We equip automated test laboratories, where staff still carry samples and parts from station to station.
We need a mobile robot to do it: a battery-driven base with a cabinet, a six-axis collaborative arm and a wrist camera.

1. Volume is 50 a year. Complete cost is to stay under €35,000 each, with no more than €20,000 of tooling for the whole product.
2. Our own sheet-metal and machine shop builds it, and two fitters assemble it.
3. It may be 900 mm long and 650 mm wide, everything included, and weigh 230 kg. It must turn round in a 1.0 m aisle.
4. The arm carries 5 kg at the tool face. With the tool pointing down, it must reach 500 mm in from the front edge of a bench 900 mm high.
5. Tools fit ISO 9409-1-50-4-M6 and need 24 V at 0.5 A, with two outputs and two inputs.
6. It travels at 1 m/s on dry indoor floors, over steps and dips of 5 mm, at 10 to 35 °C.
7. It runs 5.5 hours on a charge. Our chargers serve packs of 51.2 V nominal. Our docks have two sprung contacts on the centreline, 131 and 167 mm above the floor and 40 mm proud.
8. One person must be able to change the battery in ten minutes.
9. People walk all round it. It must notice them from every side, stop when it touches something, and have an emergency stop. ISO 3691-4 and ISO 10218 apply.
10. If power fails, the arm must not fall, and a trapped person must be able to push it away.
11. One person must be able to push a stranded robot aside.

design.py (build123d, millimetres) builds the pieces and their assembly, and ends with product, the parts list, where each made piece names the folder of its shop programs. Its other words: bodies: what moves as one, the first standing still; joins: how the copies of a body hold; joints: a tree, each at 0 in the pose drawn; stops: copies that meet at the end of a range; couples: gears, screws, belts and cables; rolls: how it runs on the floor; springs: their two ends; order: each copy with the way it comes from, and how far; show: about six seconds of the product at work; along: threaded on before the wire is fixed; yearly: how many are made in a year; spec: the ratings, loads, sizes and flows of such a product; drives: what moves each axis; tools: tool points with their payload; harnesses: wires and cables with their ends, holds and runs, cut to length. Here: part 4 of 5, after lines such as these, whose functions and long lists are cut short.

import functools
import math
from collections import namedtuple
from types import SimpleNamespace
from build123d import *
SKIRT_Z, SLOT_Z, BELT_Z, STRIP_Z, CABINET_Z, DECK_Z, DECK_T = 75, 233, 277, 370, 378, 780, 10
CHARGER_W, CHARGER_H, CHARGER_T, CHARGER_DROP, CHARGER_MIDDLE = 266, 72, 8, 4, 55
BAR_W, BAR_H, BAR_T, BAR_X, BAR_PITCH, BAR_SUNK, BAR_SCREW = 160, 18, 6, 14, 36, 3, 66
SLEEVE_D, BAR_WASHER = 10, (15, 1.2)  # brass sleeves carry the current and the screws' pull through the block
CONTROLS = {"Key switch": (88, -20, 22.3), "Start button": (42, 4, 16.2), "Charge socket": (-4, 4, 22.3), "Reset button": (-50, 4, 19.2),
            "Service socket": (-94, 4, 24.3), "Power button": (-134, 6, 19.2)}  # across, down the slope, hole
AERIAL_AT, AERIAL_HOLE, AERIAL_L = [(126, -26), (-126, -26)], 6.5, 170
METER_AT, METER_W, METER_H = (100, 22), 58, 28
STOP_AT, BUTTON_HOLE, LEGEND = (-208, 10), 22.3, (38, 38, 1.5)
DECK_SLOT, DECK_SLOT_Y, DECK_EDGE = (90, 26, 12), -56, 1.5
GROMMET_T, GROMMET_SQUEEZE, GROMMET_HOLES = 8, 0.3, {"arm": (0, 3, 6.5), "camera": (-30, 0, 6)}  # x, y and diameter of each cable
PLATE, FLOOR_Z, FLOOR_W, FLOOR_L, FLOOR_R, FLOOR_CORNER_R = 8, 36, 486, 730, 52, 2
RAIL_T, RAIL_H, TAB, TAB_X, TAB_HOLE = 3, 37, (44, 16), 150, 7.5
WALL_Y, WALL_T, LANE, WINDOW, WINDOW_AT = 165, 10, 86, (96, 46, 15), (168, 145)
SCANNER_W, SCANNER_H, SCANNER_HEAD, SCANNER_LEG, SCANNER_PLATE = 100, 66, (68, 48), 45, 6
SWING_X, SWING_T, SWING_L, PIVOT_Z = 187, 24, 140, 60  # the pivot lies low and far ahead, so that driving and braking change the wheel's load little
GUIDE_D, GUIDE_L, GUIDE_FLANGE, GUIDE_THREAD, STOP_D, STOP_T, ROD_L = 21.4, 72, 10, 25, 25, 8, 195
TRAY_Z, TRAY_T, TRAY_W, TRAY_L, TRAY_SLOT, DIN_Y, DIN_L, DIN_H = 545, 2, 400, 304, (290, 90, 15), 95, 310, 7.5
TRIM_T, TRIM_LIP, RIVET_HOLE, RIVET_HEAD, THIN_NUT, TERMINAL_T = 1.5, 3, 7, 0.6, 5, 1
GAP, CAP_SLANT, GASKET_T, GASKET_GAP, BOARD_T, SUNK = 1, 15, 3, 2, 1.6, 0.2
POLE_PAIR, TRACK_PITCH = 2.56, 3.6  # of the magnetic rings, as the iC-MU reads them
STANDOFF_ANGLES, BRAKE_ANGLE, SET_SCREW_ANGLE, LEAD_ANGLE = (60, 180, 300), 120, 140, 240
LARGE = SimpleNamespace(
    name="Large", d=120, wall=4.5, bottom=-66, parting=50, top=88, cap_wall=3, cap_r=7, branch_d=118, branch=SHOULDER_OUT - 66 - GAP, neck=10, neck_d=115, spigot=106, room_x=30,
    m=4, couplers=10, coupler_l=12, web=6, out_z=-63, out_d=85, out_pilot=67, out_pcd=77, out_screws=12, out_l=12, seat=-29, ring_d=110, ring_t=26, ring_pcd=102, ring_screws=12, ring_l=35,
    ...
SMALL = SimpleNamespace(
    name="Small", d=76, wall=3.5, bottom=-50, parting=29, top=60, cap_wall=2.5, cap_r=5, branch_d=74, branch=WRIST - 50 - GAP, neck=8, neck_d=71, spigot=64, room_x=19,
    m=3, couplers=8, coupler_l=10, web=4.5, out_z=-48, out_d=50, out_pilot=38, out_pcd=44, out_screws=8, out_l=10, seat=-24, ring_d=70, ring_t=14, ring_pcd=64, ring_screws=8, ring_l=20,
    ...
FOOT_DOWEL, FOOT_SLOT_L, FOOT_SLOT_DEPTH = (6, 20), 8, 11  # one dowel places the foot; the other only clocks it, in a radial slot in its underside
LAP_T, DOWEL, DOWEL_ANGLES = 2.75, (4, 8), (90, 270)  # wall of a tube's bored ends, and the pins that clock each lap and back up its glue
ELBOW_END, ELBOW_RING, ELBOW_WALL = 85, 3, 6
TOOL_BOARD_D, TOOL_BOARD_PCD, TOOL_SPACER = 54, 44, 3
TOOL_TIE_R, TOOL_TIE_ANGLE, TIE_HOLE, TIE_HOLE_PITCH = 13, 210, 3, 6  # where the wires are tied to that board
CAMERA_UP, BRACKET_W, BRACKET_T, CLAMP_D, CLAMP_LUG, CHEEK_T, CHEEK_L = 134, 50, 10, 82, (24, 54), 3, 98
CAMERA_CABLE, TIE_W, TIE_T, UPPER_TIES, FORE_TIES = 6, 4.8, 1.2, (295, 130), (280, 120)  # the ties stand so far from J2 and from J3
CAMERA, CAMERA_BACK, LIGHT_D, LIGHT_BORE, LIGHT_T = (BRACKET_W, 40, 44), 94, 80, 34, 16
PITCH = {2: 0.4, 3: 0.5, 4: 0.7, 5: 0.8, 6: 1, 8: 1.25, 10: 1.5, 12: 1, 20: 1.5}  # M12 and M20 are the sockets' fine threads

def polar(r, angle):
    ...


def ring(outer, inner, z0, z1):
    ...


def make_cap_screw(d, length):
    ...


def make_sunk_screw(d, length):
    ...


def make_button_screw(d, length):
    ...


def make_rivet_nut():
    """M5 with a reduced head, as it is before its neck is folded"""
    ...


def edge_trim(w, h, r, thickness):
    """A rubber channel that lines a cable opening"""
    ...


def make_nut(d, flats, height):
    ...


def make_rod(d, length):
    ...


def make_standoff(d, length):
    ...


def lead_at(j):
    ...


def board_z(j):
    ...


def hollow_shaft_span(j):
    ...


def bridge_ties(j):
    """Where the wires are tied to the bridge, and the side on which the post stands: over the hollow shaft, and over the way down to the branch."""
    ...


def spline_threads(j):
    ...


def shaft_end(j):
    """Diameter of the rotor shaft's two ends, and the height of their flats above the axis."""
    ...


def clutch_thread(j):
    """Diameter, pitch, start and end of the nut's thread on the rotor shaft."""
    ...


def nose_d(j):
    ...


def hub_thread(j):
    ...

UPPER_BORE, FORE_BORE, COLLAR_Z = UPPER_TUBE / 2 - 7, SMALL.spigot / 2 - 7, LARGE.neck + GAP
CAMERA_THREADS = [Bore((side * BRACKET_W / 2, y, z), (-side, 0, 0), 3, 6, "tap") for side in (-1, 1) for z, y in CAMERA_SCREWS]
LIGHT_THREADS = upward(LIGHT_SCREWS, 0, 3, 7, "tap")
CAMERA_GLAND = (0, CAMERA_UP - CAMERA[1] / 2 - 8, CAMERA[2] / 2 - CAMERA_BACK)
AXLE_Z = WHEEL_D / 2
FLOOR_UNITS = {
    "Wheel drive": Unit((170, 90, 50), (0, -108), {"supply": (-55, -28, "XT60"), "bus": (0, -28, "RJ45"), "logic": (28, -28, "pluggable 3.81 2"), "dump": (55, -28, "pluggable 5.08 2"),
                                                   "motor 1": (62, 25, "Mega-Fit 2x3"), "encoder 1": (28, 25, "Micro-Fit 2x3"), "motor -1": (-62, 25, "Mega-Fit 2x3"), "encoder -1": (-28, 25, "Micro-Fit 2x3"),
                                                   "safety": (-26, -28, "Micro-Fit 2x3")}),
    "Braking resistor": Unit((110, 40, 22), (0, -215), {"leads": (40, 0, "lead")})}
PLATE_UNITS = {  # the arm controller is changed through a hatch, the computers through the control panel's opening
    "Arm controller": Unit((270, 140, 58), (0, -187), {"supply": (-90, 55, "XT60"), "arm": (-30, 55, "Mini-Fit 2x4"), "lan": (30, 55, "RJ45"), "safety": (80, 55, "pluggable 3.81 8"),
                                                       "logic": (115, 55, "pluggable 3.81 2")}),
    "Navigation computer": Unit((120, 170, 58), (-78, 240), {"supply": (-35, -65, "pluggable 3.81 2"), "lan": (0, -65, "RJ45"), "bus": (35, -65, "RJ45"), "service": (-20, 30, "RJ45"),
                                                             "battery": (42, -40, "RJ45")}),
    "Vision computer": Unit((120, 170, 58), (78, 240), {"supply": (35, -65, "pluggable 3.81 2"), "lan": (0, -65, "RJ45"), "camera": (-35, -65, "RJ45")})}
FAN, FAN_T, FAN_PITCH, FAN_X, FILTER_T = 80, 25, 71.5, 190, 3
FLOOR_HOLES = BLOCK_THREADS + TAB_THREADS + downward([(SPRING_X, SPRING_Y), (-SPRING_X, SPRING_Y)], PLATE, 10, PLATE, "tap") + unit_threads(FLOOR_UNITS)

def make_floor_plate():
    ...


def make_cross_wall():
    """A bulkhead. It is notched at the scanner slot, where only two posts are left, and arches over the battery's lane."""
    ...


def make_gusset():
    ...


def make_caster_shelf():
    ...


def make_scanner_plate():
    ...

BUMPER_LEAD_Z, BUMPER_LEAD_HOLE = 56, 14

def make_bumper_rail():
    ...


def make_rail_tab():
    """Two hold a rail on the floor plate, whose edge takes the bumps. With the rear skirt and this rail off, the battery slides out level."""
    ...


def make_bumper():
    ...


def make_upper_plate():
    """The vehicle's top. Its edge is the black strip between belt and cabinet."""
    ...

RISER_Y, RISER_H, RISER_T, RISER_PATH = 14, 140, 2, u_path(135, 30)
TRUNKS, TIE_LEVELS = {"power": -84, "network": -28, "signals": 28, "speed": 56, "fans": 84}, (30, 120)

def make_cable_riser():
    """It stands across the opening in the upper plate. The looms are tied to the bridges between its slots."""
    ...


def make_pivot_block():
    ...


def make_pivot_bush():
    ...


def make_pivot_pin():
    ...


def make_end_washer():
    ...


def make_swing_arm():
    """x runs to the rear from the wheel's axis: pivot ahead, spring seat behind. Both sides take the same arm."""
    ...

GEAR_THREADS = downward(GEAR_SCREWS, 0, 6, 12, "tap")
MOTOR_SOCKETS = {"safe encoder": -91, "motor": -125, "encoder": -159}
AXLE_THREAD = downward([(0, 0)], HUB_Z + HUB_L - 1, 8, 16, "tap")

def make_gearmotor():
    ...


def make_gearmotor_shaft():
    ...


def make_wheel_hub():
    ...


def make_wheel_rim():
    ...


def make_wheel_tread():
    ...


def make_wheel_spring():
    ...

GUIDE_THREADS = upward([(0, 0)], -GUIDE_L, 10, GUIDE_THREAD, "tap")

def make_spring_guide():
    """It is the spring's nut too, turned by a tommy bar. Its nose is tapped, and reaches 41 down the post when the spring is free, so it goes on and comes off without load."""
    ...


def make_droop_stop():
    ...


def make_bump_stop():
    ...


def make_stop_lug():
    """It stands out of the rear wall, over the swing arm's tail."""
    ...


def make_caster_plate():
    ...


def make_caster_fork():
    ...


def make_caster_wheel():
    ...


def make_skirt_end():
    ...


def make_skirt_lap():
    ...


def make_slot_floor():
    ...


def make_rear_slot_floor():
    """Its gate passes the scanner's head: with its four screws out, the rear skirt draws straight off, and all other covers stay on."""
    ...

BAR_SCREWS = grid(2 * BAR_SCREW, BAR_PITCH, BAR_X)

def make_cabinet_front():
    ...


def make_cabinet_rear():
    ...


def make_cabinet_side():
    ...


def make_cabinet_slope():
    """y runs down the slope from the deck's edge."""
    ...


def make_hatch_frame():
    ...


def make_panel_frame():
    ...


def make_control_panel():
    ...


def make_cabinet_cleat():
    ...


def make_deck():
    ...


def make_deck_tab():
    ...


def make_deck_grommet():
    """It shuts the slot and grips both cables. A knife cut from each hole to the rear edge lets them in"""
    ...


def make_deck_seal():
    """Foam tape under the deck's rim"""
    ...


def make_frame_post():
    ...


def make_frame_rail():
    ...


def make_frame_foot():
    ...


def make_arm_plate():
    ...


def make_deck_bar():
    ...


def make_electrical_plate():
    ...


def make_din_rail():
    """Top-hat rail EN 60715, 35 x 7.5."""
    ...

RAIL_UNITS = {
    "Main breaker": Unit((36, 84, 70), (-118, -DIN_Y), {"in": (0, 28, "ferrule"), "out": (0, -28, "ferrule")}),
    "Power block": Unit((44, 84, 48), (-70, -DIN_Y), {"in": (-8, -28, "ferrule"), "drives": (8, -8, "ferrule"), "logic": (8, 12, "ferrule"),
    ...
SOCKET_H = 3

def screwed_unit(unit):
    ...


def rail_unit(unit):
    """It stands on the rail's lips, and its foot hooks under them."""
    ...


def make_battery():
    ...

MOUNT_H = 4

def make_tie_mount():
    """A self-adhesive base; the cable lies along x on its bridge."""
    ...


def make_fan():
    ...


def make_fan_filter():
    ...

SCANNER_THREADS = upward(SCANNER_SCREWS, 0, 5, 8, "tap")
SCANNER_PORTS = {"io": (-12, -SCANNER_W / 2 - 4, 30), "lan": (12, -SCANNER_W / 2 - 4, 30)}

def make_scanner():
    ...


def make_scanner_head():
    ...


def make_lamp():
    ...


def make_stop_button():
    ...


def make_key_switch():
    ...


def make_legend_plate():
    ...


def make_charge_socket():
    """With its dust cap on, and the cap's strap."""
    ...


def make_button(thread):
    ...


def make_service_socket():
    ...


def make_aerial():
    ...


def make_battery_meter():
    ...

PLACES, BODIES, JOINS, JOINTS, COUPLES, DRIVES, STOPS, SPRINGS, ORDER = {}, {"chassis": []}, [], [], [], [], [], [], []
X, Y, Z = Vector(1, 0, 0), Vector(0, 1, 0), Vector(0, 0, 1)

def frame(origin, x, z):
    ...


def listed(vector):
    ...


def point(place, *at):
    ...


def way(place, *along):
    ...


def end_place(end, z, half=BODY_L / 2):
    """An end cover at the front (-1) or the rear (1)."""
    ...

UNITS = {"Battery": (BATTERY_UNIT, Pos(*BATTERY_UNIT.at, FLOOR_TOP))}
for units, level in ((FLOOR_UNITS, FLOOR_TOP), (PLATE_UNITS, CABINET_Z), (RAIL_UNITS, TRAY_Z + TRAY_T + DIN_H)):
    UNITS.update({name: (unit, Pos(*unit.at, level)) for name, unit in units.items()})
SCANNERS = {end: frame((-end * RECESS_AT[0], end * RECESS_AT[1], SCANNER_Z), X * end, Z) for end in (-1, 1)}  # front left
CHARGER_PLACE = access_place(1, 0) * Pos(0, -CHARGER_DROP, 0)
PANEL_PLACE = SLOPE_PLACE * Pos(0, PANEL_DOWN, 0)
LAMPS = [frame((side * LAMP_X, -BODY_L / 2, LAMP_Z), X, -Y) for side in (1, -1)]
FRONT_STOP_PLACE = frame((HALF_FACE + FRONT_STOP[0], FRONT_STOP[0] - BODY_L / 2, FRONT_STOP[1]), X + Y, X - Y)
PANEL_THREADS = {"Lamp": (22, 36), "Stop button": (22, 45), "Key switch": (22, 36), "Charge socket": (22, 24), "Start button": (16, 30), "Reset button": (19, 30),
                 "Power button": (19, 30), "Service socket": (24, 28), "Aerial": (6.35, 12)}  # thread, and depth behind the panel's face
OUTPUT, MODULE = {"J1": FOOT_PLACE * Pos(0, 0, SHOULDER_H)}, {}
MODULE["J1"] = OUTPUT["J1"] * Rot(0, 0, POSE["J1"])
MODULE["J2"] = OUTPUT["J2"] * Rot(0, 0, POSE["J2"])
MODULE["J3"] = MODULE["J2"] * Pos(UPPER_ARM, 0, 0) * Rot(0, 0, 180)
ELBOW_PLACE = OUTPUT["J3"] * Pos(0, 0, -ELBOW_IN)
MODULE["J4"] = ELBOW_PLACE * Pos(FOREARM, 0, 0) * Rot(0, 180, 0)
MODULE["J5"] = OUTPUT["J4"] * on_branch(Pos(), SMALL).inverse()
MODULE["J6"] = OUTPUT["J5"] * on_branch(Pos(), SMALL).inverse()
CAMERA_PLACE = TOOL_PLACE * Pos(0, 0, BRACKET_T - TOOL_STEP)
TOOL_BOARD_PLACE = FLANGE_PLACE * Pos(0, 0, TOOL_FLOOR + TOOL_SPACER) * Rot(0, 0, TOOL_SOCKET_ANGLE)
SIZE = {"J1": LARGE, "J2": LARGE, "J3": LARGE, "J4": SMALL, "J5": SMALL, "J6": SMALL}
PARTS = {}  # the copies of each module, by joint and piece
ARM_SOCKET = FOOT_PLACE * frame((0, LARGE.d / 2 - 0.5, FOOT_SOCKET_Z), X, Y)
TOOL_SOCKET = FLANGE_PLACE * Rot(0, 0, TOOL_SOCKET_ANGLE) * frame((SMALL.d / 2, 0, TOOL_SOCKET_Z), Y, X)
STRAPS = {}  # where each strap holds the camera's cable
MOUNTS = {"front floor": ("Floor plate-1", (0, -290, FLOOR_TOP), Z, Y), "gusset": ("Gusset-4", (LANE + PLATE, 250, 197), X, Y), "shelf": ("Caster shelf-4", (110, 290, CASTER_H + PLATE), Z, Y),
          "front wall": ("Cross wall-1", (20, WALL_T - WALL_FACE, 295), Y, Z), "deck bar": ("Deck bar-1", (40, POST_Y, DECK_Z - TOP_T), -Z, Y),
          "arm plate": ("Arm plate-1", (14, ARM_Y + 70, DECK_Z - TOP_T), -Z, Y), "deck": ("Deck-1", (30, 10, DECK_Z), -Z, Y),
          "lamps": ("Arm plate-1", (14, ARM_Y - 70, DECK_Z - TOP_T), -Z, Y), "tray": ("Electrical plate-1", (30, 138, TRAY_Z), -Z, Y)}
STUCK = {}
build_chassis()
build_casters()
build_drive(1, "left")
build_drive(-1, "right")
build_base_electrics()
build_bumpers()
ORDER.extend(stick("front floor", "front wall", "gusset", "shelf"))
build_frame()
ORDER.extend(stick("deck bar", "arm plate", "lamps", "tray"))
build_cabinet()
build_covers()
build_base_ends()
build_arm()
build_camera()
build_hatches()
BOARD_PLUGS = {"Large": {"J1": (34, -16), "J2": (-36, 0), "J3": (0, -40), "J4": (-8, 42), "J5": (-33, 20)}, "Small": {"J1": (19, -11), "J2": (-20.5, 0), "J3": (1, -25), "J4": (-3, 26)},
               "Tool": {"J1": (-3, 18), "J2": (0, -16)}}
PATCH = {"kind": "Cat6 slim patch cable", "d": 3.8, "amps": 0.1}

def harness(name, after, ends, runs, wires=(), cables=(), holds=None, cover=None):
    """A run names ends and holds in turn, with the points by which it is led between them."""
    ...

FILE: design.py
def wired(a, b, cores, first=1):
    """Wires (net, size and colour, amps) from pin `first` of end a onward, to the pins of end b."""
    return [[net, f"{a}.{first + k}", f"{b}.{k + 1}", size, amps] for k, (net, size, amps) in enumerate(cores)]


def pair(net, size, amps, back="GND"):
    return [(net, f"{size} red", amps), (back, f"{size} black", amps)]


def signals(name, *nets):
    return [(f"{name} {net}".upper().replace(" ", "_"), f"AWG24 {colour}", 0.1) for net, colour in zip(nets, ("white", "brown", "green", "yellow", "grey", "pink", "blue", "violet"))]


def link(name, after, a, b, points, cores, cover="twisted", holds=None):
    """A harness with two ends: loose wires, or a cable."""
    lot = {"cables": [{**cores, "from": "a", "to": "b"}]} if isinstance(cores, dict) else {"wires": wired("a", "b", cores), "cover": cover}
    harness(name, after, {"a": a, "b": b}, [["a", *points, "b"]], holds=holds, **lot)


def end_on(copy, by, place, at, out=(0, 0, 1), row=(1, 0, 0), **more):
    return {"on": copy, "by": by, "at": point(place, *at), "out": way(place, *out), "row": way(place, *row), **more}


def port(name, socket):
    unit, place = UNITS[name]
    x, y, kind = unit.ports[socket]
    return end_on(f"{name}-1", kind, place, (x, y, unit.size[2] + SOCKET_H), **({"pitch": 8} if kind == "ferrule" else {"keyed": "marker sleeve"}))


def over(end, height):
    return Vector(end["at"]) + Vector(end["out"]) * height


def tied(mount, bundle):
    host, at, out, along = MOUNTS[mount]
    return {"tie": STUCK[mount], "at": listed(Vector(at) + out * (MOUNT_H + bundle / 2)), "along": listed(along)}


def riser_ties(trunk, bundle):
    return {name: {"tie": "Cable riser-1", "at": [TRUNKS[trunk], RISER_Y - bundle / 2, CABINET_Z + z], "along": [0, 0, 1], "after": WIRED} for name, z in zip(("low", "high"), TIE_LEVELS)}


def behind(piece, place, by, number=1):
    return end_on(f"{piece}-{number}", by, place, (0, 0, -PANEL_THREADS[piece][1]), (0, 0, -1), **({"pitch": 4} if by == "ferrule" else {}))


def board_end(joint, ref):
    """The motor's leads, and the wires that come up through the hollow shaft, are threaded with bare crimp contacts; their housings go on afterwards."""
    return {"board": PARTS[joint]["drive board"], "ref": ref, "keyed": "by its housing; the two bus sockets are wired alike, and may be swapped", "fitted_in_place": ref in ("J2", "J3", "J5")}


def bridge_holds(*names):
    holds = {}
    for name in names:
        joint, which = name.split()
        holds[name] = {"tie": PARTS[joint]["cable bridge"], "at": point(MODULE[joint], *bridge_ties(SIZE[joint])[which][0]), "along": way(MODULE[joint], 0, 0, 1)}
    return holds


def arch(joint, ref, which):
    """From the board's socket over to a tie on the bridge."""
    j = SIZE[joint]
    crown = (Vector(BOARD_PLUGS[j.name][ref]) + bridge_ties(j)[which][0]) / 2
    return [point(MODULE[joint], crown.X, crown.Y, j.top - j.cap_wall - j.bundle / 2 - 1), f"{joint} {which}"]


def shaft_way(joint, ref="J2"):
    """From the board's socket down through the hollow shaft."""
    low, top = hollow_shaft_span(SIZE[joint])
    return arch(joint, ref, "axis") + [point(MODULE[joint], 0, 0, z) for z in (top - 5, low)]


def branch_way(joint):
    """From the board's socket, past the board's flat, into the branch."""
    j = SIZE[joint]
    x, y, _ = bridge_ties(j)["side"][0]
    return arch(joint, "J1", "side") + [point(MODULE[joint], *p) for p in ((x, y, board_z(j)), (x + 4, y / 2, j.floor - 2), (j.branch - j.neck, 0, 2))]


def arm_bus(j):
    count, size, amps = (3, "AWG16 PTFE flex", 8.4) if j is LARGE else (1, "AWG22 PTFE flex", 4)
    plus, minus = pair("+48V", size, amps)
    return [plus] * count + [minus] * count + [("CANH", "AWG26 PTFE flex white", 0.1), ("CANL", "AWG26 PTFE flex blue", 0.1)]


def wire_arm():
    for name, j in SIZE.items():
        here, p, top, notch = MODULE[name], PARTS[name], board_z(j) + BOARD_T, j.board_d * 7 / 16
        size, amps = ("AWG18 PTFE", 9.2) if j is LARGE else ("AWG24 PTFE", 3.4)
        for job, piece, ref, angle, start, below, rise, cores in (
                ("motor", "stator", "J3", LEAD_ANGLE, (*lead_at(j), j.stack_z + j.stator[2] + j.winding), [(*lead_at(j), j.floor)], 26, [(net, f"{size} {colour}", amps) for net, colour in zip("WVU", ("blue", "green", "yellow"))]),
                ("brake", "solenoid", "J4", BRAKE_ANGLE, (*polar(notch, BRAKE_ANGLE), j.floor + j.solenoid[2]), [], 16, pair("+12V", "AWG26 PTFE", 0.17, "BRAKE"))):
            up, plug = Vector(polar(notch, angle)), Vector(BOARD_PLUGS[j.name][ref])
            points = [point(here, *at) for at in (*below, up + Z * top, (up + plug) / 2 + Z * (top + rise))]
            link(f"{name} {job}", p["drive board"], end_on(p[piece], "lead", here, start), board_end(name, ref), points, cores, None)
    inlet, outlet = end_on("Arm socket-1", "lead", ARM_SOCKET, (0, 0, -12), (0, 0, -1)), end_on("Tool socket-1", "lead", TOOL_SOCKET, (0, 0, -9), (0, 0, -1))
    link("Foot to J1", "@J1", board_end("J1", "J2"), inlet, shaft_way("J1"), arm_bus(LARGE), None, bridge_holds("J1 axis"))  # the socket's potting holds the other side
    link("J1 to J2", "@J2", board_end("J1", "J1"), board_end("J2", "J2"), branch_way("J1") + shaft_way("J2")[::-1], arm_bus(LARGE), None, bridge_holds("J1 side", "J2 axis"))
    tapes = {name: {"by": "tape", "on": f"Upper arm fitting-{k}", "at": point(MODULE[name], LARGE.branch + 32, 0, LARGE.bundle / 2 + 0.2 - UPPER_BORE), "along": way(MODULE[name], 1, 0, 0)}
             for k, name in enumerate(("J2", "J3"), 1)}
    ties = {name: {**hold, "after": "@J3"} for name, hold in bridge_holds("J2 side", "J3 side").items()}
    link("J2 to J3", "@J3 collar", *({**board_end(name, "J1"), "after": "@J3"} for name in tapes), [*branch_way("J2"), *tapes, *branch_way("J3")[::-1]], arm_bus(LARGE), "ties", tapes | ties)
    bend = [point(ELBOW_PLACE, *at) for at in ((12, 0, 16), (ELBOW_END, 0, 0))]
    bus = arm_bus(SMALL)
    fused = [("WRIST>+48V", *bus[0][1:]), *bus[1:]]
    for a, ref, b, between, cores in (("J3", "J5", "J4", bend, fused), ("J4", "J2", "J5", [], bus), ("J5", "J2", "J6", [], bus)):
        link(f"{a} to {b}", "@" + b, board_end(a, ref), board_end(b, "J1"), shaft_way(a, ref) + between + branch_way(b)[::-1], cores, None, bridge_holds(f"{a} axis", f"{b} side"))
    tie = {"tie": "Tool board-1", "at": point(TOOL_BOARD_PLACE, *polar(TOOL_TIE_R, TOOL_TIE_ANGLE), BOARD_T + SMALL.bundle / 2), "along": way(TOOL_BOARD_PLACE, *polar(1, TOOL_TIE_ANGLE))}
    curl, last = [point(TOOL_BOARD_PLACE, *at) for at in ((-19, -7, 7), (-20, 3, 11), (-11, 14, 17))], {"after": "@tool flange"}
    link("J6 to tool", "Tool board-1", board_end("J6", "J2") | last, {"board": "Tool board-1", "ref": "J1"}, [*shaft_way("J6"), "board", *curl], [(net, size, min(amps, 1)) for net, size, amps in bus], None,
         {"J6 axis": bridge_holds("J6 axis")["J6 axis"] | last, "board": tie})
    cores = pair("+24V", "AWG28 PTFE", 0.75) + [(net, f"AWG28 PTFE {colour}", 0.4) for net, colour in zip(("OUT1", "OUT2", "IN1", "IN2", "IN3", "IN4"), ("white", "brown", "green", "yellow", "grey", "pink"))]
    link("Tool lead", "Tool board-1", outlet, {"board": "Tool board-1", "ref": "J2"}, [point(TOOL_BOARD_PLACE, *at) for at in ((17, -4, 10), (6, -13, 17))], cores, None)


WIRED = "@electrical plate"


def jumper(name, a, b, z, cores, cover=None):
    """An arch between two units on the rails, with its crown at z."""
    a, b = port(*a), port(*b)
    link(name, WIRED, a, b, [(a["at"][0] + (b["at"][0] - a["at"][0]) * t, a["at"][1] + (b["at"][1] - a["at"][1]) * t, z) for t in (0.25, 0.75)], cores, cover)


def drop(end, x, y, z):
    """From a unit on the rails over a crown at z, and down through the electrical plate at x, y."""
    return [((end["at"][0] + x) / 2, (end["at"][1] + y) / 2, z), (x, y, z - 45), (x, y, TRAY_Z + 15)]


def dropper(name, a, b, through, cores, cover="twisted"):
    """From a unit on the rails to one on the upper plate."""
    a, b = port(*a), port(*b)
    x, y, z = b["at"]
    link(name, WIRED, a, b, [*drop(a, *through), ((x + through[0]) / 2, 0.6 * y, TRAY_Z - 22)], cores, cover)


def wire_rails():
    for name, a, b, z, cores in [
            ("Breaker to block", ("Main breaker", "out"), ("Power block", "in"), 655, pair("+48V", "6 mm2 flex", 28)),
            ("Block to contactor", ("Power block", "drives"), ("First contactor", "in"), 670, pair("+48V", "6 mm2 flex", 25)),
            ("Contactor link", ("First contactor", "out"), ("Second contactor", "in"), 675, pair("+48V_K1", "6 mm2 flex", 25)),
            ("Contactor to fuses", ("Second contactor", "out"), ("Branch fuses", "in"), 680, pair("+48V_SAFE", "6 mm2 flex", 25)),
            ("Converter feed", ("Power block", "logic"), ("Converter", "in"), 700, pair("+48V", "1.5 mm2 flex", 4)),
            ("Logic feed", ("Converter", "out"), ("Logic block", "in"), 685, pair("+24V", "1.5 mm2 flex", 7.5)),
            ("Safety supply", ("Logic block", "safety"), ("Safety controller", "supply"), 685, pair("+24V", "0.75 mm2", 2)),
            ("Switch supply", ("Logic block", "switch"), ("Ethernet switch", "supply"), 680, pair("+24V", "0.5 mm2", 0.2)),
            ("Radio supply", ("Logic block", "radio"), ("Radio", "supply"), 695, pair("+24V", "0.5 mm2", 0.2)),
            ("Radio patch", ("Ethernet switch", "radio"), ("Radio", "lan"), 690, PATCH),
            ("Safety patch", ("Ethernet switch", "safety"), ("Safety controller", "lan"), 710, PATCH)]:
        jumper(name, a, b, z, cores)
    for row in [
            ("Arm supply", ("Branch fuses", "arm"), ("Arm controller", "supply"), (40, -28, 690), pair("+48V_SAFE", "AWG12 silicone", 25), None),
            ("Arm logic", ("Logic block", "arm"), ("Arm controller", "logic"), (134, -10, 655), pair("+24V", "0.75 mm2", 1.5)),
            ("Arm stop", ("Safety controller", "arm"), ("Arm controller", "safety"), (60, -10, 700), signals("arm", "stop A1", "stop A2", "stop B1", "stop B2", "still A", "still B", "folded A", "folded B")),
            ("Arm patch", ("Ethernet switch", "arm"), ("Arm controller", "lan"), (-8, -5, 725), PATCH),
            ("Navigation supply", ("Logic block", "navigation"), ("Navigation computer", "supply"), (60, 32, 635), pair("+24V", "0.75 mm2", 1.1)),
            ("Vision supply", ("Logic block", "vision"), ("Vision computer", "supply"), (112, 32, 645), pair("+24V", "0.75 mm2", 1.9)),
            ("Navigation patch", ("Ethernet switch", "navigation"), ("Navigation computer", "lan"), (-100, 24, 690), PATCH),
            ("Vision patch", ("Ethernet switch", "vision"), ("Vision computer", "lan"), (-55, 24, 700), PATCH)]:
        dropper(*row)
    harness("Coils", WIRED, {"out": port("Safety controller", "coils"), "k1": port("First contactor", "coil"), "k2": port("Second contactor", "coil")},
            [["out", (8, 55, 712), "y"], ["y", (-10, -55, 690), "k1"], ["y", (40, -55, 695), "k2"]], holds={"y": {"at": [15, 0, 712], "along": [0, -1, 0]}},
            wires=wired("out", "k1", pair("K1", "0.5 mm2", 0.2)) + wired("out", "k2", pair("K2", "0.5 mm2", 0.2), 3)
            + [[net, a, b, "0.5 mm2 blue", 0.01] for net, a, b in (("MIRROR_1", "out.5", "k1.3"), ("MIRROR_2", "k1.4", "k2.3"), ("MIRROR_3", "k2.4", "out.6"))])


def wire_base():
    for k, side in enumerate((1, -1), 1):
        axle, name = frame((side * SWING_X, 0, AXLE_Z), Y * side, X * side), "Left" if side > 0 else "Right"
        phases = [(f"{name.upper()}_{net}", f"AWG16 silicone {colour}", 10) for net, colour in zip("UVW", ("yellow", "green", "blue"))]
        for job, kind, cores in (("motor", "Mega-Fit 2x3", phases + pair(f"{name.upper()}_BRAKE", "AWG16 silicone", 0.2)), ("encoder", "Micro-Fit 2x3", signals(name, "5V", "0V", "A+", "A-", "B+", "B-"))):
            motor = end_on(f"Gearmotor-{k}", kind, axle, (0, 38, MOTOR_SOCKETS[job]), (0, 1, 0))
            link(f"{name} {job}", "Wheel drive-1", port("Wheel drive", f"{job} {side}"), motor, [(motor["at"][0], -80, 150), (motor["at"][0], -42, 190)], cores, "braid")
    link("Braking leads", "Braking resistor-1", port("Braking resistor", "leads"), port("Wheel drive", "dump"), [(45, -180, 135)], pair("+48V_SAFE", "1.5 mm2 silicone", 5, "DUMP"), None)
    link("Drive bus", WIRED, port("Navigation computer", "bus"), port("Wheel drive", "bus"), [(-43, 140, 490), (-43, 100, 440), (-35, 80, 340), (-5, -110, 230)], PATCH)
    link("Battery data", WIRED, port("Navigation computer", "battery"), port("Battery", "data"), [(-15, 160, 510), (0, 100, 440), (5, 82, 330)], PATCH)

    breaker, fuses, block = port("Main breaker", "in"), port("Branch fuses", "wheels"), port("Power block", "base")
    harness("Power loom", WIRED, {"battery": port("Battery", "power"), "breaker": breaker, "fuses": fuses, "drive": port("Wheel drive", "supply"),
                                  "block": block, "enable": port("Battery", "enable")},
            [["battery", "low", "high", *drop(breaker, -95, -5, 665)[::-1], "breaker"], ["fuses", *drop(fuses, -65, -15, 705), "high"], ["low", (-80, -20, 310), (-58, -130, 190), "drive"],
             ["block", *drop(block, -84, -22, 660), "high"], ["low", (-55, 25, 320), (-8, 50, 275), "enable"]],
            [*wired("battery", "breaker", pair("BATTERY", "10 mm2 flex", 28)), *wired("fuses", "drive", pair("+48V_SAFE", "AWG12 silicone", 16)),
             *wired("block", "enable", signals("key", "1", "2"))], holds=riser_ties("power", 14), cover="ties")
    bars = {name: end_on(f"Nut M5-{k}", "ring M5", CHARGER_PLACE, (*BAR_SCREWS[k - 1], -BAR_WASHER[1] - 4.7), (-1, 0, 0), (0, 0, -1)) for name, k in (("plus", 2), ("minus", 3))}
    charge, coupler = pair("CHARGE", "2.5 mm2 flex", 15), {"by": "XT60", "at": [150, 335, 175], "row": [0, 0, 1], "after": "@charging plate"}  # its slack lets the rear skirt come off far enough to unplug it
    link("Charging leads", STUCK["gusset"], port("Battery", "charge"), {**coupler, "out": [1, 0, 0], "mates": "Charging tails.plug"},
         [(70, 85, 262), (115, 110, 220), (134, WALL_Y, 194), "gusset", (130, 282, 192), (185, 285, 182), (200, 315, 177)], charge, None, {"gusset": tied("gusset", 7)})
    harness("Charging tails", bars["plus"]["on"], {"plug": {**coupler, "out": [-1, 0, 0], "mates": "Charging leads.b"}, **bars},
            [["plug", (100, 360, 170), "plus"], ["plug", (115, 345, 155), (95, 362, 133), "minus"]], [[net, f"plug.{k}", f"{bar}.1", *rest] for k, bar, (net, *rest) in zip((1, 2), bars, charge)])
    encoders = {name: end_on(f"Gearmotor-{k}", "Micro-Fit 2x4", frame((side * SWING_X, 0, AXLE_Z), Y * side, X * side), (0, 38, MOTOR_SOCKETS["safe encoder"]), (0, 1, 0))
                for k, (name, side) in enumerate((("left", 1), ("right", -1)), 1)}
    monitor, tracks = port("Safety controller", "wheels"), ("5V", "0V", "sin+", "sin-", "cos+", "cos-", "screen")
    harness("Speed loom", WIRED, {"monitor": monitor, **encoders},
            [["monitor", *drop(monitor, TRUNKS["speed"], 12, 692), "high", "low"], ["low", (60, 5, 340), (96, -5, 220), "left"], ["low", (45, -5, 345), (-70, -20, 250), (-96, -3, 195), "right"]],
            cables=[{"kind": "7x0.14 screened flex cable, twisted pairs", "d": 5, "from": "monitor", "to": name,
                     "cores": [[net, str(first + k), str(1 + k), size.split()[-1], amps] for k, (net, size, amps) in enumerate(signals(f"{name} safe", *tracks))]} for first, name in zip((1, 8), encoders)],
            holds=riser_ties("speed", 10))

    def scanner(end, socket, by):
        return end_on(f"Scanner-{1 + (end > 0)}", by, SCANNERS[end], SCANNER_PORTS[socket], (0, -1, 0), keyed="A and D coding")

    def window(end, socket):
        """Down from the riser, and through the cross wall's window."""
        x, y, z = point(SCANNERS[end], *SCANNER_PORTS[socket])
        return [(0.5 * x, end * 20, 290), (0.75 * x, end * 100, z + 25), (x, end * WALL_Y, z)]

    names, safety, orders = {-1: "front", 1: "rear"}, port("Safety controller", "base"), port("Safety controller", "drive")
    ends = {"safety": {**safety, "after": WIRED, "fitted_in_place": True}, "orders": {**orders, "after": WIRED}, "drive": port("Wheel drive", "safety")}
    wires = wired("orders", "drive", signals("wheels", "safe A", "safe B", "stop", "coast", "0V"))
    for k, (end, name) in enumerate(names.items()):
        ends.update({name: scanner(end, "io", "M12 8"), f"{name} edge": end_on(f"Bumper-{k + 1}", "M8 4", end_place(end, BUMPER_LEAD_Z, FLOOR_L / 2 + RAIL_T), (0, 0, 0), (0, 1, 0))})
        wires += wired("safety", name, pair("+24V", "AWG24", 0.45) + signals(name, "field 1", "field 2", "select A1", "select A2", "select B1", "select B2"), 10 * k + 1)
        wires += wired("safety", f"{name} edge", signals(name, "edge 1", "edge 2"), 10 * k + 9)
    ends["rear edge"].update(exit=[1, 0, 0], row=[0, 0, 1])
    harness("Signal loom", STUCK["shelf"], ends,
            [["safety", *drop(safety, TRUNKS["signals"], 10, 692), "high", "low"], *[["low", *window(end, "io"), name] for end, name in names.items()],
             ["low", (25, -30, 345), (20, -130, 335), "wall", (20, -160, 200), (0, -245, 85), "floor", "front edge"], ["low", (70, 25, 290), (120, 70, 215), (150, WALL_Y, 178), (115, 235, 122), "shelf", (106, 358, 108), (85, 358, 62), "rear edge"],
             ["orders", *drop(orders, TRUNKS["signals"] + 14, 12, 692), "high"], ["low", (15, -25, 320), (-24, -130, 190), "drive"]],
            wires, holds={**riser_ties("signals", 10), "wall": tied("front wall", 3.5), "floor": tied("front floor", 3.5), "shelf": tied("shelf", 3.5)}, cover="braid")
    ends = {**{name: scanner(end, "lan", "M12 4") for end, name in names.items()}, **{f"{name} port": port("Ethernet switch", f"scanner {end}") for end, name in names.items()}}
    harness("Network loom", WIRED, ends,
            [["high", "low"], *[[f"{name} port", *drop(ends[f"{name} port"], TRUNKS["network"], 10, 695 + 6 * end), "high"] for end, name in names.items()],
             *[["low", *window(end, "lan"), name] for end, name in names.items()]],
            cables=[{**PATCH, "from": f"{name} port", "to": name} for name in names.values()], holds=riser_ties("network", 6.5))
    block = port("Logic block", "fans")
    fans = {name: end_on(f"Fan-{k}", "lead", Pos(side * (FAN_X - FAN / 2), -25, CABINET_Z + FILTER_T + FAN_T / 2), (0, 0, 0), (-side, 0, 0), (0, 1, 0)) for k, (name, side) in enumerate((("left", 1), ("right", -1)), 1)}
    harness("Auxiliary loom", WIRED, {"block": {**block, "pitch": 3.5}, **fans, "drive": port("Wheel drive", "logic")},
            [["block", *drop(block, TRUNKS["fans"], 15, 640), "high", "low", (75, -30, 310), (30, -125, 190), "drive"], ["high", (95, -10, 420), "left"], ["high", (50, -20, 410), (-80, -30, 392), "right"]],
            [*wired("block", "left", pair("+24V", "AWG24", 0.1)), *wired("block", "right", pair("+24V", "AWG24", 0.1), 3), *wired("block", "drive", pair("+24V", "AWG24", 0.3), 5)],
            holds=riser_ties("fans", 5), cover="braid")


def wire_cabinet():
    lamps = {name: behind("Lamp", place, "ferrule", k) for k, (name, place) in enumerate(zip(("left", "right"), LAMPS), 1)}
    button = behind("Stop button", FRONT_STOP_PLACE, "ferrule", 2)
    harness("Front loom", "@cabinet", {"out": port("Safety controller", "lamps"), **lamps, "stop": port("Safety controller", "front stop"), "button": button},
            [["out", (14, 60, 735), (14, -90, 752), "plate", "front"], *[["front", (side * 60, -310, 720), (side * 135, -290, 640), name] for side, name in zip((1, -1), lamps)],
             ["stop", (26, 60, 735), (24, -90, 752), "plate"], ["front", (60, -305, 738), over(button, 30), "button"]],
            wired("out", "left", pair("LAMP_LEFT", "AWG24", 0.05)) + wired("out", "right", pair("LAMP_RIGHT", "AWG24", 0.05), 3) + wired("stop", "button", signals("front stop", "A1", "A2", "B1", "B2")),
            holds={"plate": tied("arm plate", 5), "front": tied("lamps", 5)}, cover="braid")
    stop = behind("Stop button", PANEL_PLACE * Pos(*STOP_AT), "ferrule")
    link("Stop circuit", "@cabinet", port("Safety controller", "stop"), stop, [(-25, 165, 695), (-140, 245, 660), over(stop, 30)], signals("stop", "A1", "A2", "B1", "B2"), "braid")
    ends = {piece.split()[0].lower(): behind(piece, PANEL_PLACE * Pos(*at[:2], LEGEND[2] * (piece == "Key switch")), "ferrule") for piece, at in CONTROLS.items() if "socket" not in piece}
    ends["meter"] = end_on("Battery meter-1", "JST XH 2", PANEL_PLACE * Pos(*METER_AT), (0, 0, -18), (0, 0, -1))
    runs = [["bar", (20 + end["at"][0] / 2, 235, 700), over(end, 45), name] for name, end in ends.items()]
    ends.update(safety=port("Safety controller", "panel"), remote=port("Converter", "remote"), block=port("Power block", "panel"))
    harness("Panel loom", "@control panel", ends, [*runs, ["safety", (38, 130, 730), "bar"], ["remote", (95, -50, 730), (50, 110, 755), "bar"], ["block", (-70, -35, 735), (25, 110, 755), "bar"]],
            [*wired("safety", "start", signals("start", "1", "2")), *wired("safety", "key", signals("mode", "run 1", "run 2", "push 1", "push 2"), 3), *wired("safety", "reset", signals("reset", "1", "2"), 9),
             ["READY", "safety.7", "power.3", "AWG24 red", 0.02], ["GND", "safety.8", "power.4", "AWG24 black", 0.02], *wired("block", "meter", pair("+48V", "AWG22", 0.02)),
             ["KEY_1", "block.3", "key.5", "AWG24 grey", 0.1], ["KEY_2", "block.4", "key.6", "AWG24 pink", 0.1],
             *wired("remote", "power", signals("on", "1", "2"))], holds={"bar": tied("deck bar", 7)}, cover="braid")
    for k, at in enumerate(AERIAL_AT, 1):
        radio, aerial = port("Radio", f"aerial {k}"), behind("Aerial", PANEL_PLACE * Pos(*at), "SMA", k)
        link(f"Aerial lead {k}", "@control panel", radio, aerial, [over(radio, 45) + Y * 30, over(aerial, 55) - Y * 20], {"kind": "coax RG316", "d": 2.5})
    computer, socket = port("Navigation computer", "service"), behind("Service socket", PANEL_PLACE * Pos(*CONTROLS["Service socket"][:2]), "RJ45")
    inlet = {**behind("Charge socket", PANEL_PLACE * Pos(*CONTROLS["Charge socket"][:2]), "ferrule"), "pitch": 8}
    link("Socket leads", "@control panel", port("Battery", "socket"), inlet, [(30, 56, 380), (30, 70, 490), "tray", (25, 200, 545), over(inlet, 80)], pair("CHARGER", "2.5 mm2 flex", 15), "braid",
         {"tray": tied("tray", 8)})
    link("Service patch", "@control panel", computer, socket, [(-95, 215, 590)], PATCH)


def wire_outside():
    plug = end_on("Arm socket-1", "M23 8", ARM_SOCKET, (0, 0, 64), drawn="Arm plug-1")
    grips = {name: {"by": "Deck grommet-1", "at": [x, DECK_SLOT_Y + y, DECK_Z + DECK_T - GROMMET_T / 2], "along": [0, 0, 1], "after": "Deck grommet-1"} for name, (x, y, d) in GROMMET_HOLES.items()}
    link("Arm lead", "Arm plug-1", port("Arm controller", "arm"), plug, [(-30, -95, 505), (-35, -28, 570), (-10, -40, 720), "grommet"], arm_bus(LARGE), "braid", {"grommet": grips["arm"]})
    link("Light lead", "Camera-1", end_on("Ring light-1", "lead", CAMERA_PLACE, (-34, CAMERA_UP - 8, 0), (0, 0, -1)), end_on("Camera-1", "JST PH 2", CAMERA_PLACE, (-16, CAMERA_UP - CAMERA[1] / 2, -58), (0, -1, 0)),
         [point(CAMERA_PLACE, *p) for p in ((-38, 112, -25), (-28, 98, -42))], pair("LIGHT", "AWG26", 0.2), "sleeve")
    wrist, forearm, elbow, shoulder = STRAPS
    camera = end_on("Camera-1", "M12 8", CAMERA_PLACE, CAMERA_GLAND, (0, -1, 0), (0, 0, 1), exit=way(CAMERA_PLACE, -1, 0, 0))
    loop = [(15, -200, 1290), (-85, -165, 1272), (-145, -145, 1220), (-130, -150, 1165), (-60, -150, 1115)]
    bow = [(-38, 175, 1050), (10, 255, 1040), (60, 245, 995), (75, 160, 972)]
    slack = [(90, -130, 905), (100, -105, 850), (100, -10, 825), (40, 45, 798), (-35, 20, 796), (-35, -30, 815), "grommet", (-5, -50, 750)]
    harness("Camera cable", wrist, {"camera": camera, "computer": port("Vision computer", "camera")},
            [["camera", *loop, wrist, forearm, *bow, elbow, shoulder, *slack, "deck", (55, 45, 740), (80, 20, 570), (55, 100, 520), "computer"]],
            cables=[{"kind": "black Cat6 robot cable", "colour": "black", "d": CAMERA_CABLE, "from": "camera", "to": "computer", "amps": 0.2}], holds={**STRAPS, "grommet": grips["camera"], "deck": tied("deck", CAMERA_CABLE)})


wire_arm()
wire_rails()
wire_base()
wire_cabinet()
wire_outside()


# ======== The pieces: what they are made of, or what they are bought as
BODY_ORANGE, ARM_ORANGE, BLACK, ANODISED = "#e4621c paint", "#f58a22 paint", "#161616 paint", "#141414 anodised"
S235, DC01, ALU = "mild steel S235", "steel DC01", "aluminium 6061-T6"
PIECES = {}


def made(material, finish, *names):
    PIECES.update({name: {"folder": name.lower().replace(" ", "_"), "material": material, "finish": finish} for name in names})


def both(*pieces):
    return [f"{j.name} {piece}" for piece in pieces for j in (LARGE, SMALL)]


def bought(name, sold_as, material, finish, grams, threads=None):
    PIECES[name] = {"bought": sold_as, "material": material, "finish": finish, "grams": grams, **({"threads": threads} if threads else {})}


def tapped(bores):
    return [{"male": False, "d": b.d, "pitch": PITCH[b.d], "from": listed(b.at), "to": listed(Vector(b.at) + Vector(b.along) * b.depth)} for b in bores]


def thread(male, d, pitch, z0, z1):
    return [{"male": male, "d": d, "pitch": pitch, "from": [0, 0, z0], "to": [0, 0, z1]}]


made(S235, BLACK, "Floor plate", "Cross wall", "Gusset", "Caster shelf", "Stop lug", "Bumper rail", "Rail tab", "Upper plate", "Cable riser", "Frame post", "Frame rail", "Frame foot", "Arm plate", "Deck bar")
made(S235, "zinc steel", "Pivot block", "Swing arm", "End washer")
made("steel C45", "blackened steel", "Pivot pin", "Wheel hub", *both("rotor shaft", "brake star"))

made(DC01, BODY_ORANGE, "Skirt end", "Skirt side", "Skirt lap", "Belt end", "Belt side", "Belt lap", "Slot floor", "Slot ceiling", "Side ledge", "Side screen", "End screen", "Wheel guard", "Access frame", "Front plate",
     "Rear plate", "Rear slot floor", "Deck tab", "Cabinet front", "Cabinet rear", "Cabinet side", "Cabinet slope", "Hatch frame", "Hatch", "Panel frame", "Control panel")
made(S235, BODY_ORANGE, "Cabinet cleat")
made("galvanised steel DX51D", "zinc steel", "Electrical plate")
made("spring steel", "blackened steel", "Wheel spring")
made("stainless steel 304", "stainless steel", *both("hollow shaft"))
made("phosphor bronze", "bronze", *both("friction washer"))
made("free-cutting steel 11SMnPb30", "blackened steel", *both("encoder hub", "clutch nut"))
made("copper", "nickel", "Charging bar")
made(ALU, "aluminium", "Scanner plate", *both("output flange", "front flange"))
made(ALU, ANODISED, "Deck", "Foot", "Coupling ring", "Upper arm fitting", "Forearm fitting", "Tool flange", "Camera bracket", "Camera cheek")
made(ALU, ARM_ORANGE, "Upper arm tube", "Forearm tube")
made("aluminium A356", ARM_ORANGE, "Elbow", *both("housing"))
made("PA12", "#1c1c1c plastic", *both("cap", "cable bridge"))
made("acetal (POM)", "black plastic", "Charging block", "Spring guide", *both("slide ring"))
made("PA6", "black plastic", *both("cable bush"))
made("rubber EPDM", "black rubber", "Droop stop", "Bump stop", "Deck grommet", "Elbow ring", *both("band"))
made("foam", "black rubber", *both("gasket"))  # closed-cell EPDM
PIECES["Floor plate"]["threads"] = tapped([hole for hole in FLOOR_HOLES if hole.kind == "tap"])
PIECES["Spring guide"]["threads"] = tapped(GUIDE_THREADS)
made("FR4", "green", "Tool board", *both("drive board"))

for piece in PLACES:
    kind, _, size = piece.partition(" screw ")
    if size:
        standard, finish = {"Cap": ("ISO4762", "blackened steel"), "Sunk": ("ISO10642", "blackened steel"), "Contact": ("ISO10642", "stainless steel"),
                            "Button": ("ISO7380", "blackened steel"), "Bright": ("ISO7380", "stainless steel"), "Cover": ("ISO7380", "zinc steel"), "Set": ("ISO4026", "blackened steel")}[kind]
        PIECES[piece] = {"bought": f"{standard} {size}", "finish": "stainless steel" if size == "M8x25" else finish}
PIECES.update({f"Nut M{d}": {"bought": f"ISO4032 M{d}"} for d in (4, 5, 10)})
PIECES["Nut M5"].update(material="brass", finish="brass")
PIECES.update({"Spring post": {"bought": f"ROD M10x{ROD_L}"}, "Thin nut M10": {"bought": "ISO4035 M10"}, "Foot dowel": {"bought": "ISO2338 {}x{}".format(*FOOT_DOWEL)},
               "Link dowel": {"bought": "ISO2338 {}x{}".format(*DOWEL)}})
bought("Contact sleeve", f"brass spacer sleeve {SLEEVE_D} x 5.3 x {CHARGER_T - BAR_SUNK}", "brass", "brass", 2.4)
bought("Contact washer", "large washer DIN 9021 5.3 x 15 x 1.2, brass", "brass", "brass", 1.6)
bought("Board spacer", f"aluminium spacer 6 x 3.2 x {TOOL_SPACER}", "aluminium", "aluminium", 0.2)
bought("Deck spacer", f"self-adhesive nylon washer 10 x 4.3 x {GASKET_GAP}", "PA6", "black plastic", 0.15)
bought("Deck seal", f"self-adhesive EPDM foam tape 10 x {GASKET_T}, cut to length", "foam", "black rubber", 9)
bought("Rivet nut", "blind rivet nut M5, reduced head, sheet 0.5-3, steel", "zinc steel", "zinc steel", 1.6, thread(False, 5, 0.8, -6.4, -11.9))
for name, edge, grams in (("Window trim", WALL_T, 9), ("Plate trim", TRAY_T, 14)):
    bought(name, f"rubber grommet strip for a {edge} mm edge, cut to length", "rubber EPDM", "black rubber", grams)
for length in LARGE.standoffs + SMALL.standoffs:
    bought(f"Standoff M3x{length}", f"hexagon standoff M3 x {length}, male-female", "steel", "zinc steel", round(0.19 * length, 1), thread(True, 3, 0.5, 0, -6) + thread(False, 3, 0.5, length, length - 7))
bought("Scanner leg", f"hexagon standoff M5 x {SCANNER_LEG}, male-female", "steel", "zinc steel", 19, thread(True, 5, 0.8, 0, -10) + thread(False, 5, 0.8, SCANNER_LEG, SCANNER_LEG - 11))
for j, size, torques, bearings, springs, motor, grams in (
        (LARGE, 25, (87, 140, 217), ("6805", "6704"), (200, 290), "85 x 13, bore 51, 1.4 N m, 3.9 N m peak, 48 V, 9.2 A", (720, 480, 150, 332, 120, 22, 3, 5, 40, 5, 3, 3.5, 2.4, 1.8, 1.6, 2.5, 4.4)),
        (SMALL, 14, (10, 14, 36), ("6803", "6701"), (50, 65), "50 x 8, bore 26, 0.25 N m, 0.7 N m peak, 48 V, 3.4 A", (225, 145, 40, 83, 33, 9, 1, 4, 15, 2, 1.3, 1.9, 1.2, 0.8, 0.4, 0.4, 1.4))):
    reducer = f"strain wave reducer, high-torque hat unit {size} with crossed roller bearing, {j.ratio} to 1, " + "{} N m at 2000 rpm, {} N m on average, {} N m peak".format(*torques)
    steady = f"sealed thin section ball bearing {bearings[1]}, " + "{} x {} x {}".format(*j.steady)
    brake = f"pin brake solenoid 12 V 2 W with return spring, stroke {j.stroke}"
    for (piece, sold_as, material, finish), mass in zip([
            ("flexspline", reducer, "alloy steel", "grey steel"), ("circular spline", reducer, "bearing steel", "steel"), ("wave generator", reducer, "alloy steel", "steel"),
            ("stator", f"frameless torque motor {motor}", "laminated silicon steel", "copper"), ("rotor", f"frameless torque motor {motor}", "steel ring with neodymium magnets", "nickel"),
            ("solenoid", brake, "steel", "zinc steel"), ("brake pin", brake, "hardened steel", "steel"),
            ("motor encoder ring", f"incremental magnetic encoder ring, {j.pole_pairs[0]} pole pairs of {POLE_PAIR}", "steel", "blackened steel"),
            ("output encoder ring", f"absolute magnetic encoder ring, {j.pole_pairs[1]} pole pairs of {POLE_PAIR} and a nonius track, on a hub", "steel", "blackened steel"),
            ("shaft seal", f"radial shaft seal {j.bearing[0]} x {j.seal[0]} x {j.seal[1]}", "rubber NBR", "black rubber"),
            ("nose seal", f"radial shaft seal {round(nose_d(j))} x {j.nose_seal[0]} x {j.nose_seal[1]}", "rubber NBR", "black rubber"),
            ("steady outer ring", steady, "bearing steel", "steel"), ("steady inner ring", steady, "bearing steel", "steel"),
            ("circlip", f"shaft circlip DIN 471 {shaft_end(j)[0]} x {j.clip[1]}", "spring steel", "blackened steel"),
            ("preload washer", f"wave spring washer for bearing {bearings[0]}, " + "{} x {} x {}, {} N".format(*j.preload, springs[0]), "spring steel", "steel"),
            ("clutch spring", "wave spring washer {} x {} x {}, {} N".format(*j.clutch[:3], springs[1]), "spring steel", "steel"),
            ("shim ring", f"shim ring {shaft_end(j)[0]} x {j.shim[0]} x {j.shim[1]}, steel", "steel", "steel")], grams):
        bought(f"{j.name} {piece}", sold_as, material, finish, mass, tapped({"circular spline": spline_threads(j), "output encoder ring": hub_thread(j)}.get(piece, [])))
    PIECES.update({f"{j.name} bearing {which} ring": {"bought": f"BEARING {bearings[0]}"} for which in ("inner", "outer")})
    PIECES[f"{j.name} rotor shaft"]["threads"] = thread(True, *clutch_thread(j))
    PIECES[f"{j.name} clutch nut"]["threads"] = thread(False, *clutch_thread(j)[:2], 0, j.nut[1])
    PIECES[f"{j.name} O-ring"] = {"bought": "ORING {}x{}".format(*j.o_ring)}
for name in both("preload washer", "clutch spring"):
    PIECES[name]["flexible"] = True
GEARMOTOR = "servo gearmotor 48 V 400 W with encoder, a second, safety-rated sine-cosine encoder and 48 V power-off brake, planetary gearbox 20 to 1, keyed shaft 20"
CASTER, WHEEL = "swivel castor, top plate 77 x 67, 75 x 25 polyurethane, offset 24, 75 kg", "flange-mounted drive wheel 200 x 44, polyurethane on aluminium, 400 kg"
SCANNER, LIGHT = "laser scanner 360 degrees, 24 V 10 W, with four selectable fields, two field outputs and Ethernet", "LED ring light 80 x 34, 24 V 5 W"
bought("Gearmotor", GEARMOTOR, "steel", "dark grey paint", 3700, tapped(GEAR_THREADS))
bought("Gearmotor shaft", GEARMOTOR, "alloy steel", "steel", 270, tapped(AXLE_THREAD))
bought("Wheel rim", WHEEL, "aluminium", "aluminium", 1050)
bought("Wheel tread", WHEEL, "polyurethane", "#b9ae72 plastic", 500)
bought("Pivot bush", "flanged bronze bush 20 x 24 x 18", "bronze", "bronze", 26)
bought("Caster plate", CASTER, "zinc steel", "zinc steel", 153)
bought("Caster fork", CASTER, "zinc steel", "zinc steel", 194)
bought("Caster wheel", CASTER, "polyurethane", "dark grey plastic", 87)
bought("Bumper", "pressure-sensitive safety edge 26 x 34, formed to a U, 8k2, with M8 socket", "rubber EPDM", "black rubber", 480)
bought("Scanner", SCANNER, "aluminium", BLACK, 680, tapped(SCANNER_THREADS))
bought("Scanner head", SCANNER, "PC", "#e01818 plastic", 120)
bought("Rear scanner head", SCANNER, "PC", "black plastic", 120)
bought("Battery", "lithium iron phosphate battery 51.2 V 28 Ah with protection, thermistor, fuse, remote main switch, charge relay, a second charge input behind a diode that wakes it, RS485 and handle", "steel", "dark grey paint", 16000)
bought("Fan", "fan 80 x 25, 24 V 2 W", "PBT", "black plastic", 85)
bought("Fan filter", "mesh filter for a fan 80", "PA6", "black plastic", 8)
for name, sold_as, material, finish, grams in [
        ("Wheel drive", "two-axis servo drive 48 V, 2 x 10 A, 30 A peak, with safe torque off, safe brake outputs, a coast input and 24 V logic supply", "aluminium", "aluminium", 1000),
        ("Braking resistor", "braking resistor 10 ohm, aluminium case", "aluminium", "aluminium", 220),
        ("Arm controller", "robot arm controller 48 V DC with 24 V logic supply, CAN master, brake chopper, safe standstill, tool speed and travel pose, and an output fused with 25 A", "steel", "grey paint", 2800),
        ("Navigation computer", "fanless computer 24 V 25 W", "aluminium", "dark grey paint", 1400), ("Vision computer", "fanless computer with PoE port, 24 V 35 W", "aluminium", "dark grey paint", 1400),
        ("Main breaker", "two-pole DC circuit breaker and isolator 30 A", "PA6", "white plastic", 250), ("Power block", "fused distribution block 48 V 40 A", "PA6", "grey plastic", 180),
        ("First contactor", "DC contactor 40 A, coil 24 V, with mirror contact", "PA6", "grey plastic", 520), ("Second contactor", "DC contactor 40 A, coil 24 V, with mirror contact", "PA6", "grey plastic", 520),
        ("Branch fuses", "two-way fuse terminal block 48 V, with fuses of 16 A and 25 A", "PA6", "grey plastic", 90),
        ("Converter", "DC-DC converter 48 V to 24 V 10 A", "PA6", "aluminium", 600), ("Logic block", "fused distribution block 24 V 10 A", "PA6", "grey plastic", 220),
        ("Safety controller", "two-channel safety controller 24 V 5 W with delayed outputs, two sine-cosine encoder inputs and Ethernet", "PA6", "yellow plastic", 420), ("Ethernet switch", "Ethernet switch, 8 ports, 24 V 4 W", "PA6", "dark grey plastic", 350),
        ("Radio", "dual-band Wi-Fi client 24 V 5 W", "PA6", "blue plastic", 300)]:
    bought(name, sold_as, material, finish, grams)
bought("Tie mount", "self-adhesive cable tie mount 19 x 19", "PA6", "white plastic", 0.7)
bought("DIN rail", f"top-hat rail EN 60715 35 x 7.5 x {DIN_L}", "steel", "zinc steel", 110)
for name, sold_as, material, finish, grams in [
        ("Lamp", "LED signal lamp 22 mm, green, 24 V 1 W", "PC", "#52ff4a plastic", 30), ("Stop button", "emergency stop button 22 mm, two break contacts", "PA6", "#c8202a plastic", 60),
        ("Key switch", "key switch 22 mm, three positions, three contacts", "PA6", "black plastic", 45), ("Charge socket", "round panel socket 22 mm, two poles, 30 A, with captive dust cap", "PA6", "black plastic", 35),
        ("Start button", "metal push button 16 mm", "stainless steel", "stainless steel", 18), ("Reset button", "metal push button 19 mm", "stainless steel", "stainless steel", 25),
        ("Power button", "latching push button 19 mm, lit blue, 24 V", "PC", "#4a6cff plastic", 20), ("Service socket", "RJ45 panel coupler with cover", "PA6", "black plastic", 22),
        ("Aerial", "dual-band rod antenna on an SMA bulkhead", "ABS", "black plastic", 32)]:
    d, depth = PANEL_THREADS[name]
    pitch = 0.706 if name == "Aerial" else 1  # SMA is 1/4-36 UNS
    bought(name, sold_as, material, finish, grams, thread(True, d, pitch, 0, -depth))
    bought(f"Panel nut {round(d)}", f"panel nut {d} x {pitch}", "brass", "nickel", round(d / 8, 1), thread(False, d, pitch, 0, 3))
bought("Legend plate", "legend plate 38 x 38 for a 22 mm switch", "aluminium", "aluminium", 4)
bought("Battery meter", "battery gauge with lit display, 48 V", "ABS", "#8fb4e6 plastic", 30)
bought("Arm socket", "M23 panel socket, 8 pins, M20 thread, with potted wires", "brass", "nickel", 45, thread(True, 20, 1.5, 0, -12) + thread(True, 23, 1, 4, 16))
bought("Arm plug", "M23 cable plug, 8 pins", "brass", "nickel", 95, thread(False, 23, 1, 6, 16))
bought("Tool socket", "M12 panel socket, 8 pins, with potted wires and a dust cap", "brass", "nickel", 20, thread(True, 12, 1, 0, -9))
bought("Camera", "industrial camera with lens and light output, PoE 4 W", "aluminium", BLACK, 260, tapped(CAMERA_THREADS))
for name, length in (("Upper arm strap", 370), ("Forearm strap", 300)):
    bought(name, f"double-loop cable tie 4.8 x {length}", "PA6", "black plastic", 2)
    PIECES[name]["flexible"] = True
bought("Ring light", LIGHT, "aluminium", BLACK, 130, tapped(LIGHT_THREADS))
bought("Light diffuser", LIGHT, "acrylic", "white plastic", 10)


def copies(piece, shape):
    return [place * shape for place in PLACES[piece]]


if __name__ == "__main__":
    assembly = Compound(children=[
        *copies("Floor plate", make_floor_plate()),  # Floor plate
        *copies("Cross wall", make_cross_wall()),  # Cross wall
        *copies("Bumper rail", make_bumper_rail()),  # Bumper rail
        *copies("Rail tab", make_rail_tab()),  # Rail tab
        *copies("Gusset", make_gusset()),  # Gusset
        *copies("Caster shelf", make_caster_shelf()),  # Caster shelf
        *copies("Caster plate", make_caster_plate()),  # Caster plate
        *copies("Caster fork", make_caster_fork()),  # Caster fork
        *copies("Caster wheel", make_caster_wheel()),  # Caster wheel
        *copies("Cap screw M8x12", make_cap_screw(8, 12)),  # Cap screw M8x12
        *copies("Pivot block", make_pivot_block()),  # Pivot block
        *copies("Pivot bush", make_pivot_bush()),  # Pivot bush
        *copies("Swing arm", make_swing_arm()),  # Swing arm
        *copies("Pivot pin", make_pivot_pin()),  # Pivot pin
        *copies("End washer", make_end_washer()),  # End washer
        *copies("Gearmotor", make_gearmotor()),  # Gearmotor
        *copies("Gearmotor shaft", make_gearmotor_shaft()),  # Gearmotor shaft
        *copies("Wheel hub", make_wheel_hub()),  # Wheel hub
        *copies("Wheel rim", make_wheel_rim()),  # Wheel rim
        *copies("Wheel tread", make_wheel_tread()),  # Wheel tread
        *copies("Spring post", make_rod(10, ROD_L)),  # Spring post
        *copies("Droop stop", make_droop_stop()),  # Droop stop
        *copies("Stop lug", make_stop_lug()),  # Stop lug
        *copies("Bump stop", make_bump_stop()),  # Bump stop
        *copies("Wheel spring", make_wheel_spring()),  # Wheel spring
        *copies("Spring guide", make_spring_guide()),  # Spring guide
        *copies("Nut M10", make_nut(10, 16, 8.4)),  # Nut M10
        *copies("Cap screw M6x35", make_cap_screw(6, 35)),  # Cap screw M6x35
        *copies("Cap screw M8x16", make_cap_screw(8, 16)),  # Cap screw M8x16
        *copies("Thin nut M10", make_nut(10, 16, THIN_NUT)),  # Thin nut M10
        *copies("Sunk screw M6x25", make_sunk_screw(6, 25)),  # Sunk screw M6x25
        *copies("Window trim", edge_trim(*WINDOW, WALL_T)),  # Window trim
        *copies("Wheel drive", screwed_unit(FLOOR_UNITS["Wheel drive"])),  # Wheel drive
        *copies("Button screw M4x8", make_button_screw(4, 8)),  # Button screw M4x8
        *copies("Braking resistor", screwed_unit(FLOOR_UNITS["Braking resistor"])),  # Braking resistor
        *copies("Battery", make_battery()),  # Battery
        *copies("Cap screw M5x12", make_cap_screw(5, 12)),  # Cap screw M5x12
        *copies("Scanner leg", make_standoff(5, SCANNER_LEG)),  # Scanner leg
        *copies("Scanner plate", make_scanner_plate()),  # Scanner plate
        *copies("Scanner", make_scanner()),  # Scanner
        *copies("Scanner head", make_scanner_head()),  # Scanner head
        *copies("Rear scanner head", make_scanner_head()),  # Rear scanner head
        *copies("Bumper", make_bumper()),  # Bumper
        *copies("Tie mount", make_tie_mount()),  # Tie mount
        *copies("Upper plate", make_upper_plate()),  # Upper plate
        *copies("Cable riser", make_cable_riser()),  # Cable riser
        *copies("Sunk screw M6x20", make_sunk_screw(6, 20)),  # Sunk screw M6x20
        *copies("Arm controller", screwed_unit(PLATE_UNITS["Arm controller"])),  # Arm controller
        *copies("Navigation computer", screwed_unit(PLATE_UNITS["Navigation computer"])),  # Navigation computer
        *copies("Vision computer", screwed_unit(PLATE_UNITS["Vision computer"])),  # Vision computer
        *copies("Fan", make_fan()),  # Fan
        *copies("Fan filter", make_fan_filter()),  # Fan filter
        *copies("Cap screw M4x35", make_cap_screw(4, 35)),  # Cap screw M4x35
        *copies("Frame foot", make_frame_foot()),  # Frame foot
        *copies("Frame post", make_frame_post()),  # Frame post
        *copies("Arm plate", make_arm_plate()),  # Arm plate
        *copies("Deck bar", make_deck_bar()),  # Deck bar
        *copies("Frame rail", make_frame_rail()),  # Frame rail
        *copies("Rivet nut", make_rivet_nut()),  # Rivet nut
        *copies("Electrical plate", make_electrical_plate()),  # Electrical plate
        *copies("DIN rail", make_din_rail()),  # DIN rail
        *copies("Plate trim", edge_trim(*TRAY_SLOT, TRAY_T)),  # Plate trim
        *copies("Nut M4", make_nut(4, 7, 3.2)),  # Nut M4
        *copies("Main breaker", rail_unit(RAIL_UNITS["Main breaker"])),  # Main breaker
        *copies("Power block", rail_unit(RAIL_UNITS["Power block"])),  # Power block
        *copies("First contactor", rail_unit(RAIL_UNITS["First contactor"])),  # First contactor
        *copies("Second contactor", rail_unit(RAIL_UNITS["Second contactor"])),  # Second contactor
        *copies("Branch fuses", rail_unit(RAIL_UNITS["Branch fuses"])),  # Branch fuses
        *copies("Converter", rail_unit(RAIL_UNITS["Converter"])),  # Converter
        *copies("Logic block", rail_unit(RAIL_UNITS["Logic block"])),  # Logic block
        *copies("Safety controller", rail_unit(RAIL_UNITS["Safety controller"])),  # Safety controller
        *copies("Ethernet switch", rail_unit(RAIL_UNITS["Ethernet switch"])),  # Ethernet switch
        *copies("Radio", rail_unit(RAIL_UNITS["Radio"])),  # Radio
        *copies("Cap screw M5x16", make_cap_screw(5, 16)),  # Cap screw M5x16
        *copies("Cabinet front", make_cabinet_front()),  # Cabinet front
        *copies("Cabinet rear", make_cabinet_rear()),  # Cabinet rear
        *copies("Cabinet slope", make_cabinet_slope()),  # Cabinet slope
        *copies("Panel frame", make_panel_frame()),  # Panel frame
        *copies("Cabinet cleat", make_cabinet_cleat()),  # Cabinet cleat
        *copies("Cabinet side", make_cabinet_side()),  # Cabinet side
        *copies("Hatch frame", make_hatch_frame()),  # Hatch frame
        *copies("Lamp", make_lamp()),  # Lamp
        *copies("Panel nut 22", make_nut(22, 27, 3)),  # Panel nut 22
        *copies("Stop button", make_stop_button()),  # Stop button
        *copies("Control panel", make_control_panel()),  # Control panel
        *copies("Battery meter", make_battery_meter()),  # Battery meter
        *copies("Key switch", make_key_switch()),  # Key switch
        *copies("Start button", make_button(16)),  # Start button
        *copies("Panel nut 16", make_nut(16, 19, 3)),  # Panel nut 16
        *copies("Charge socket", make_charge_socket()),  # Charge socket
        *copies("Legend plate", make_legend_plate()),  # Legend plate
        *copies("Reset button", make_button(19)),  # Reset button
        *copies("Panel nut 19", make_nut(19, 22, 3)),  # Panel nut 19
        *copies("Service socket", make_service_socket()),  # Service socket
        *copies("Panel nut 24", make_nut(24, 28, 3)),  # Panel nut 24
        *copies("Power button", make_button(19)),  # Power button
        *copies("Aerial", make_aerial()),  # Aerial
        *copies("Panel nut 6", make_nut(6.35, 9, 3)),  # Panel nut 6
        *copies("Bright screw M4x6", make_button_screw(4, 6)),  # Bright screw M4x6
        *copies("Deck", make_deck()),  # Deck
        *copies("Deck tab", make_deck_tab()),  # Deck tab
        *copies("Deck spacer", ring(10, 4.3, 0, GASKET_GAP)),  # Deck spacer
        *copies("Deck seal", make_deck_seal()),  # Deck seal
        *copies("Deck grommet", make_deck_grommet()),  # Deck grommet
        *copies("Sunk screw M8x25", make_sunk_screw(8, 25)),  # Sunk screw M8x25
        *copies("Skirt end", make_skirt_end()),  # Skirt end
        *copies("Slot floor", make_slot_floor()),  # Slot floor
        *copies("Rear slot floor", make_rear_slot_floor()),  # Rear slot floor
        *copies("Skirt lap", make_skirt_lap()),  # Skirt lap
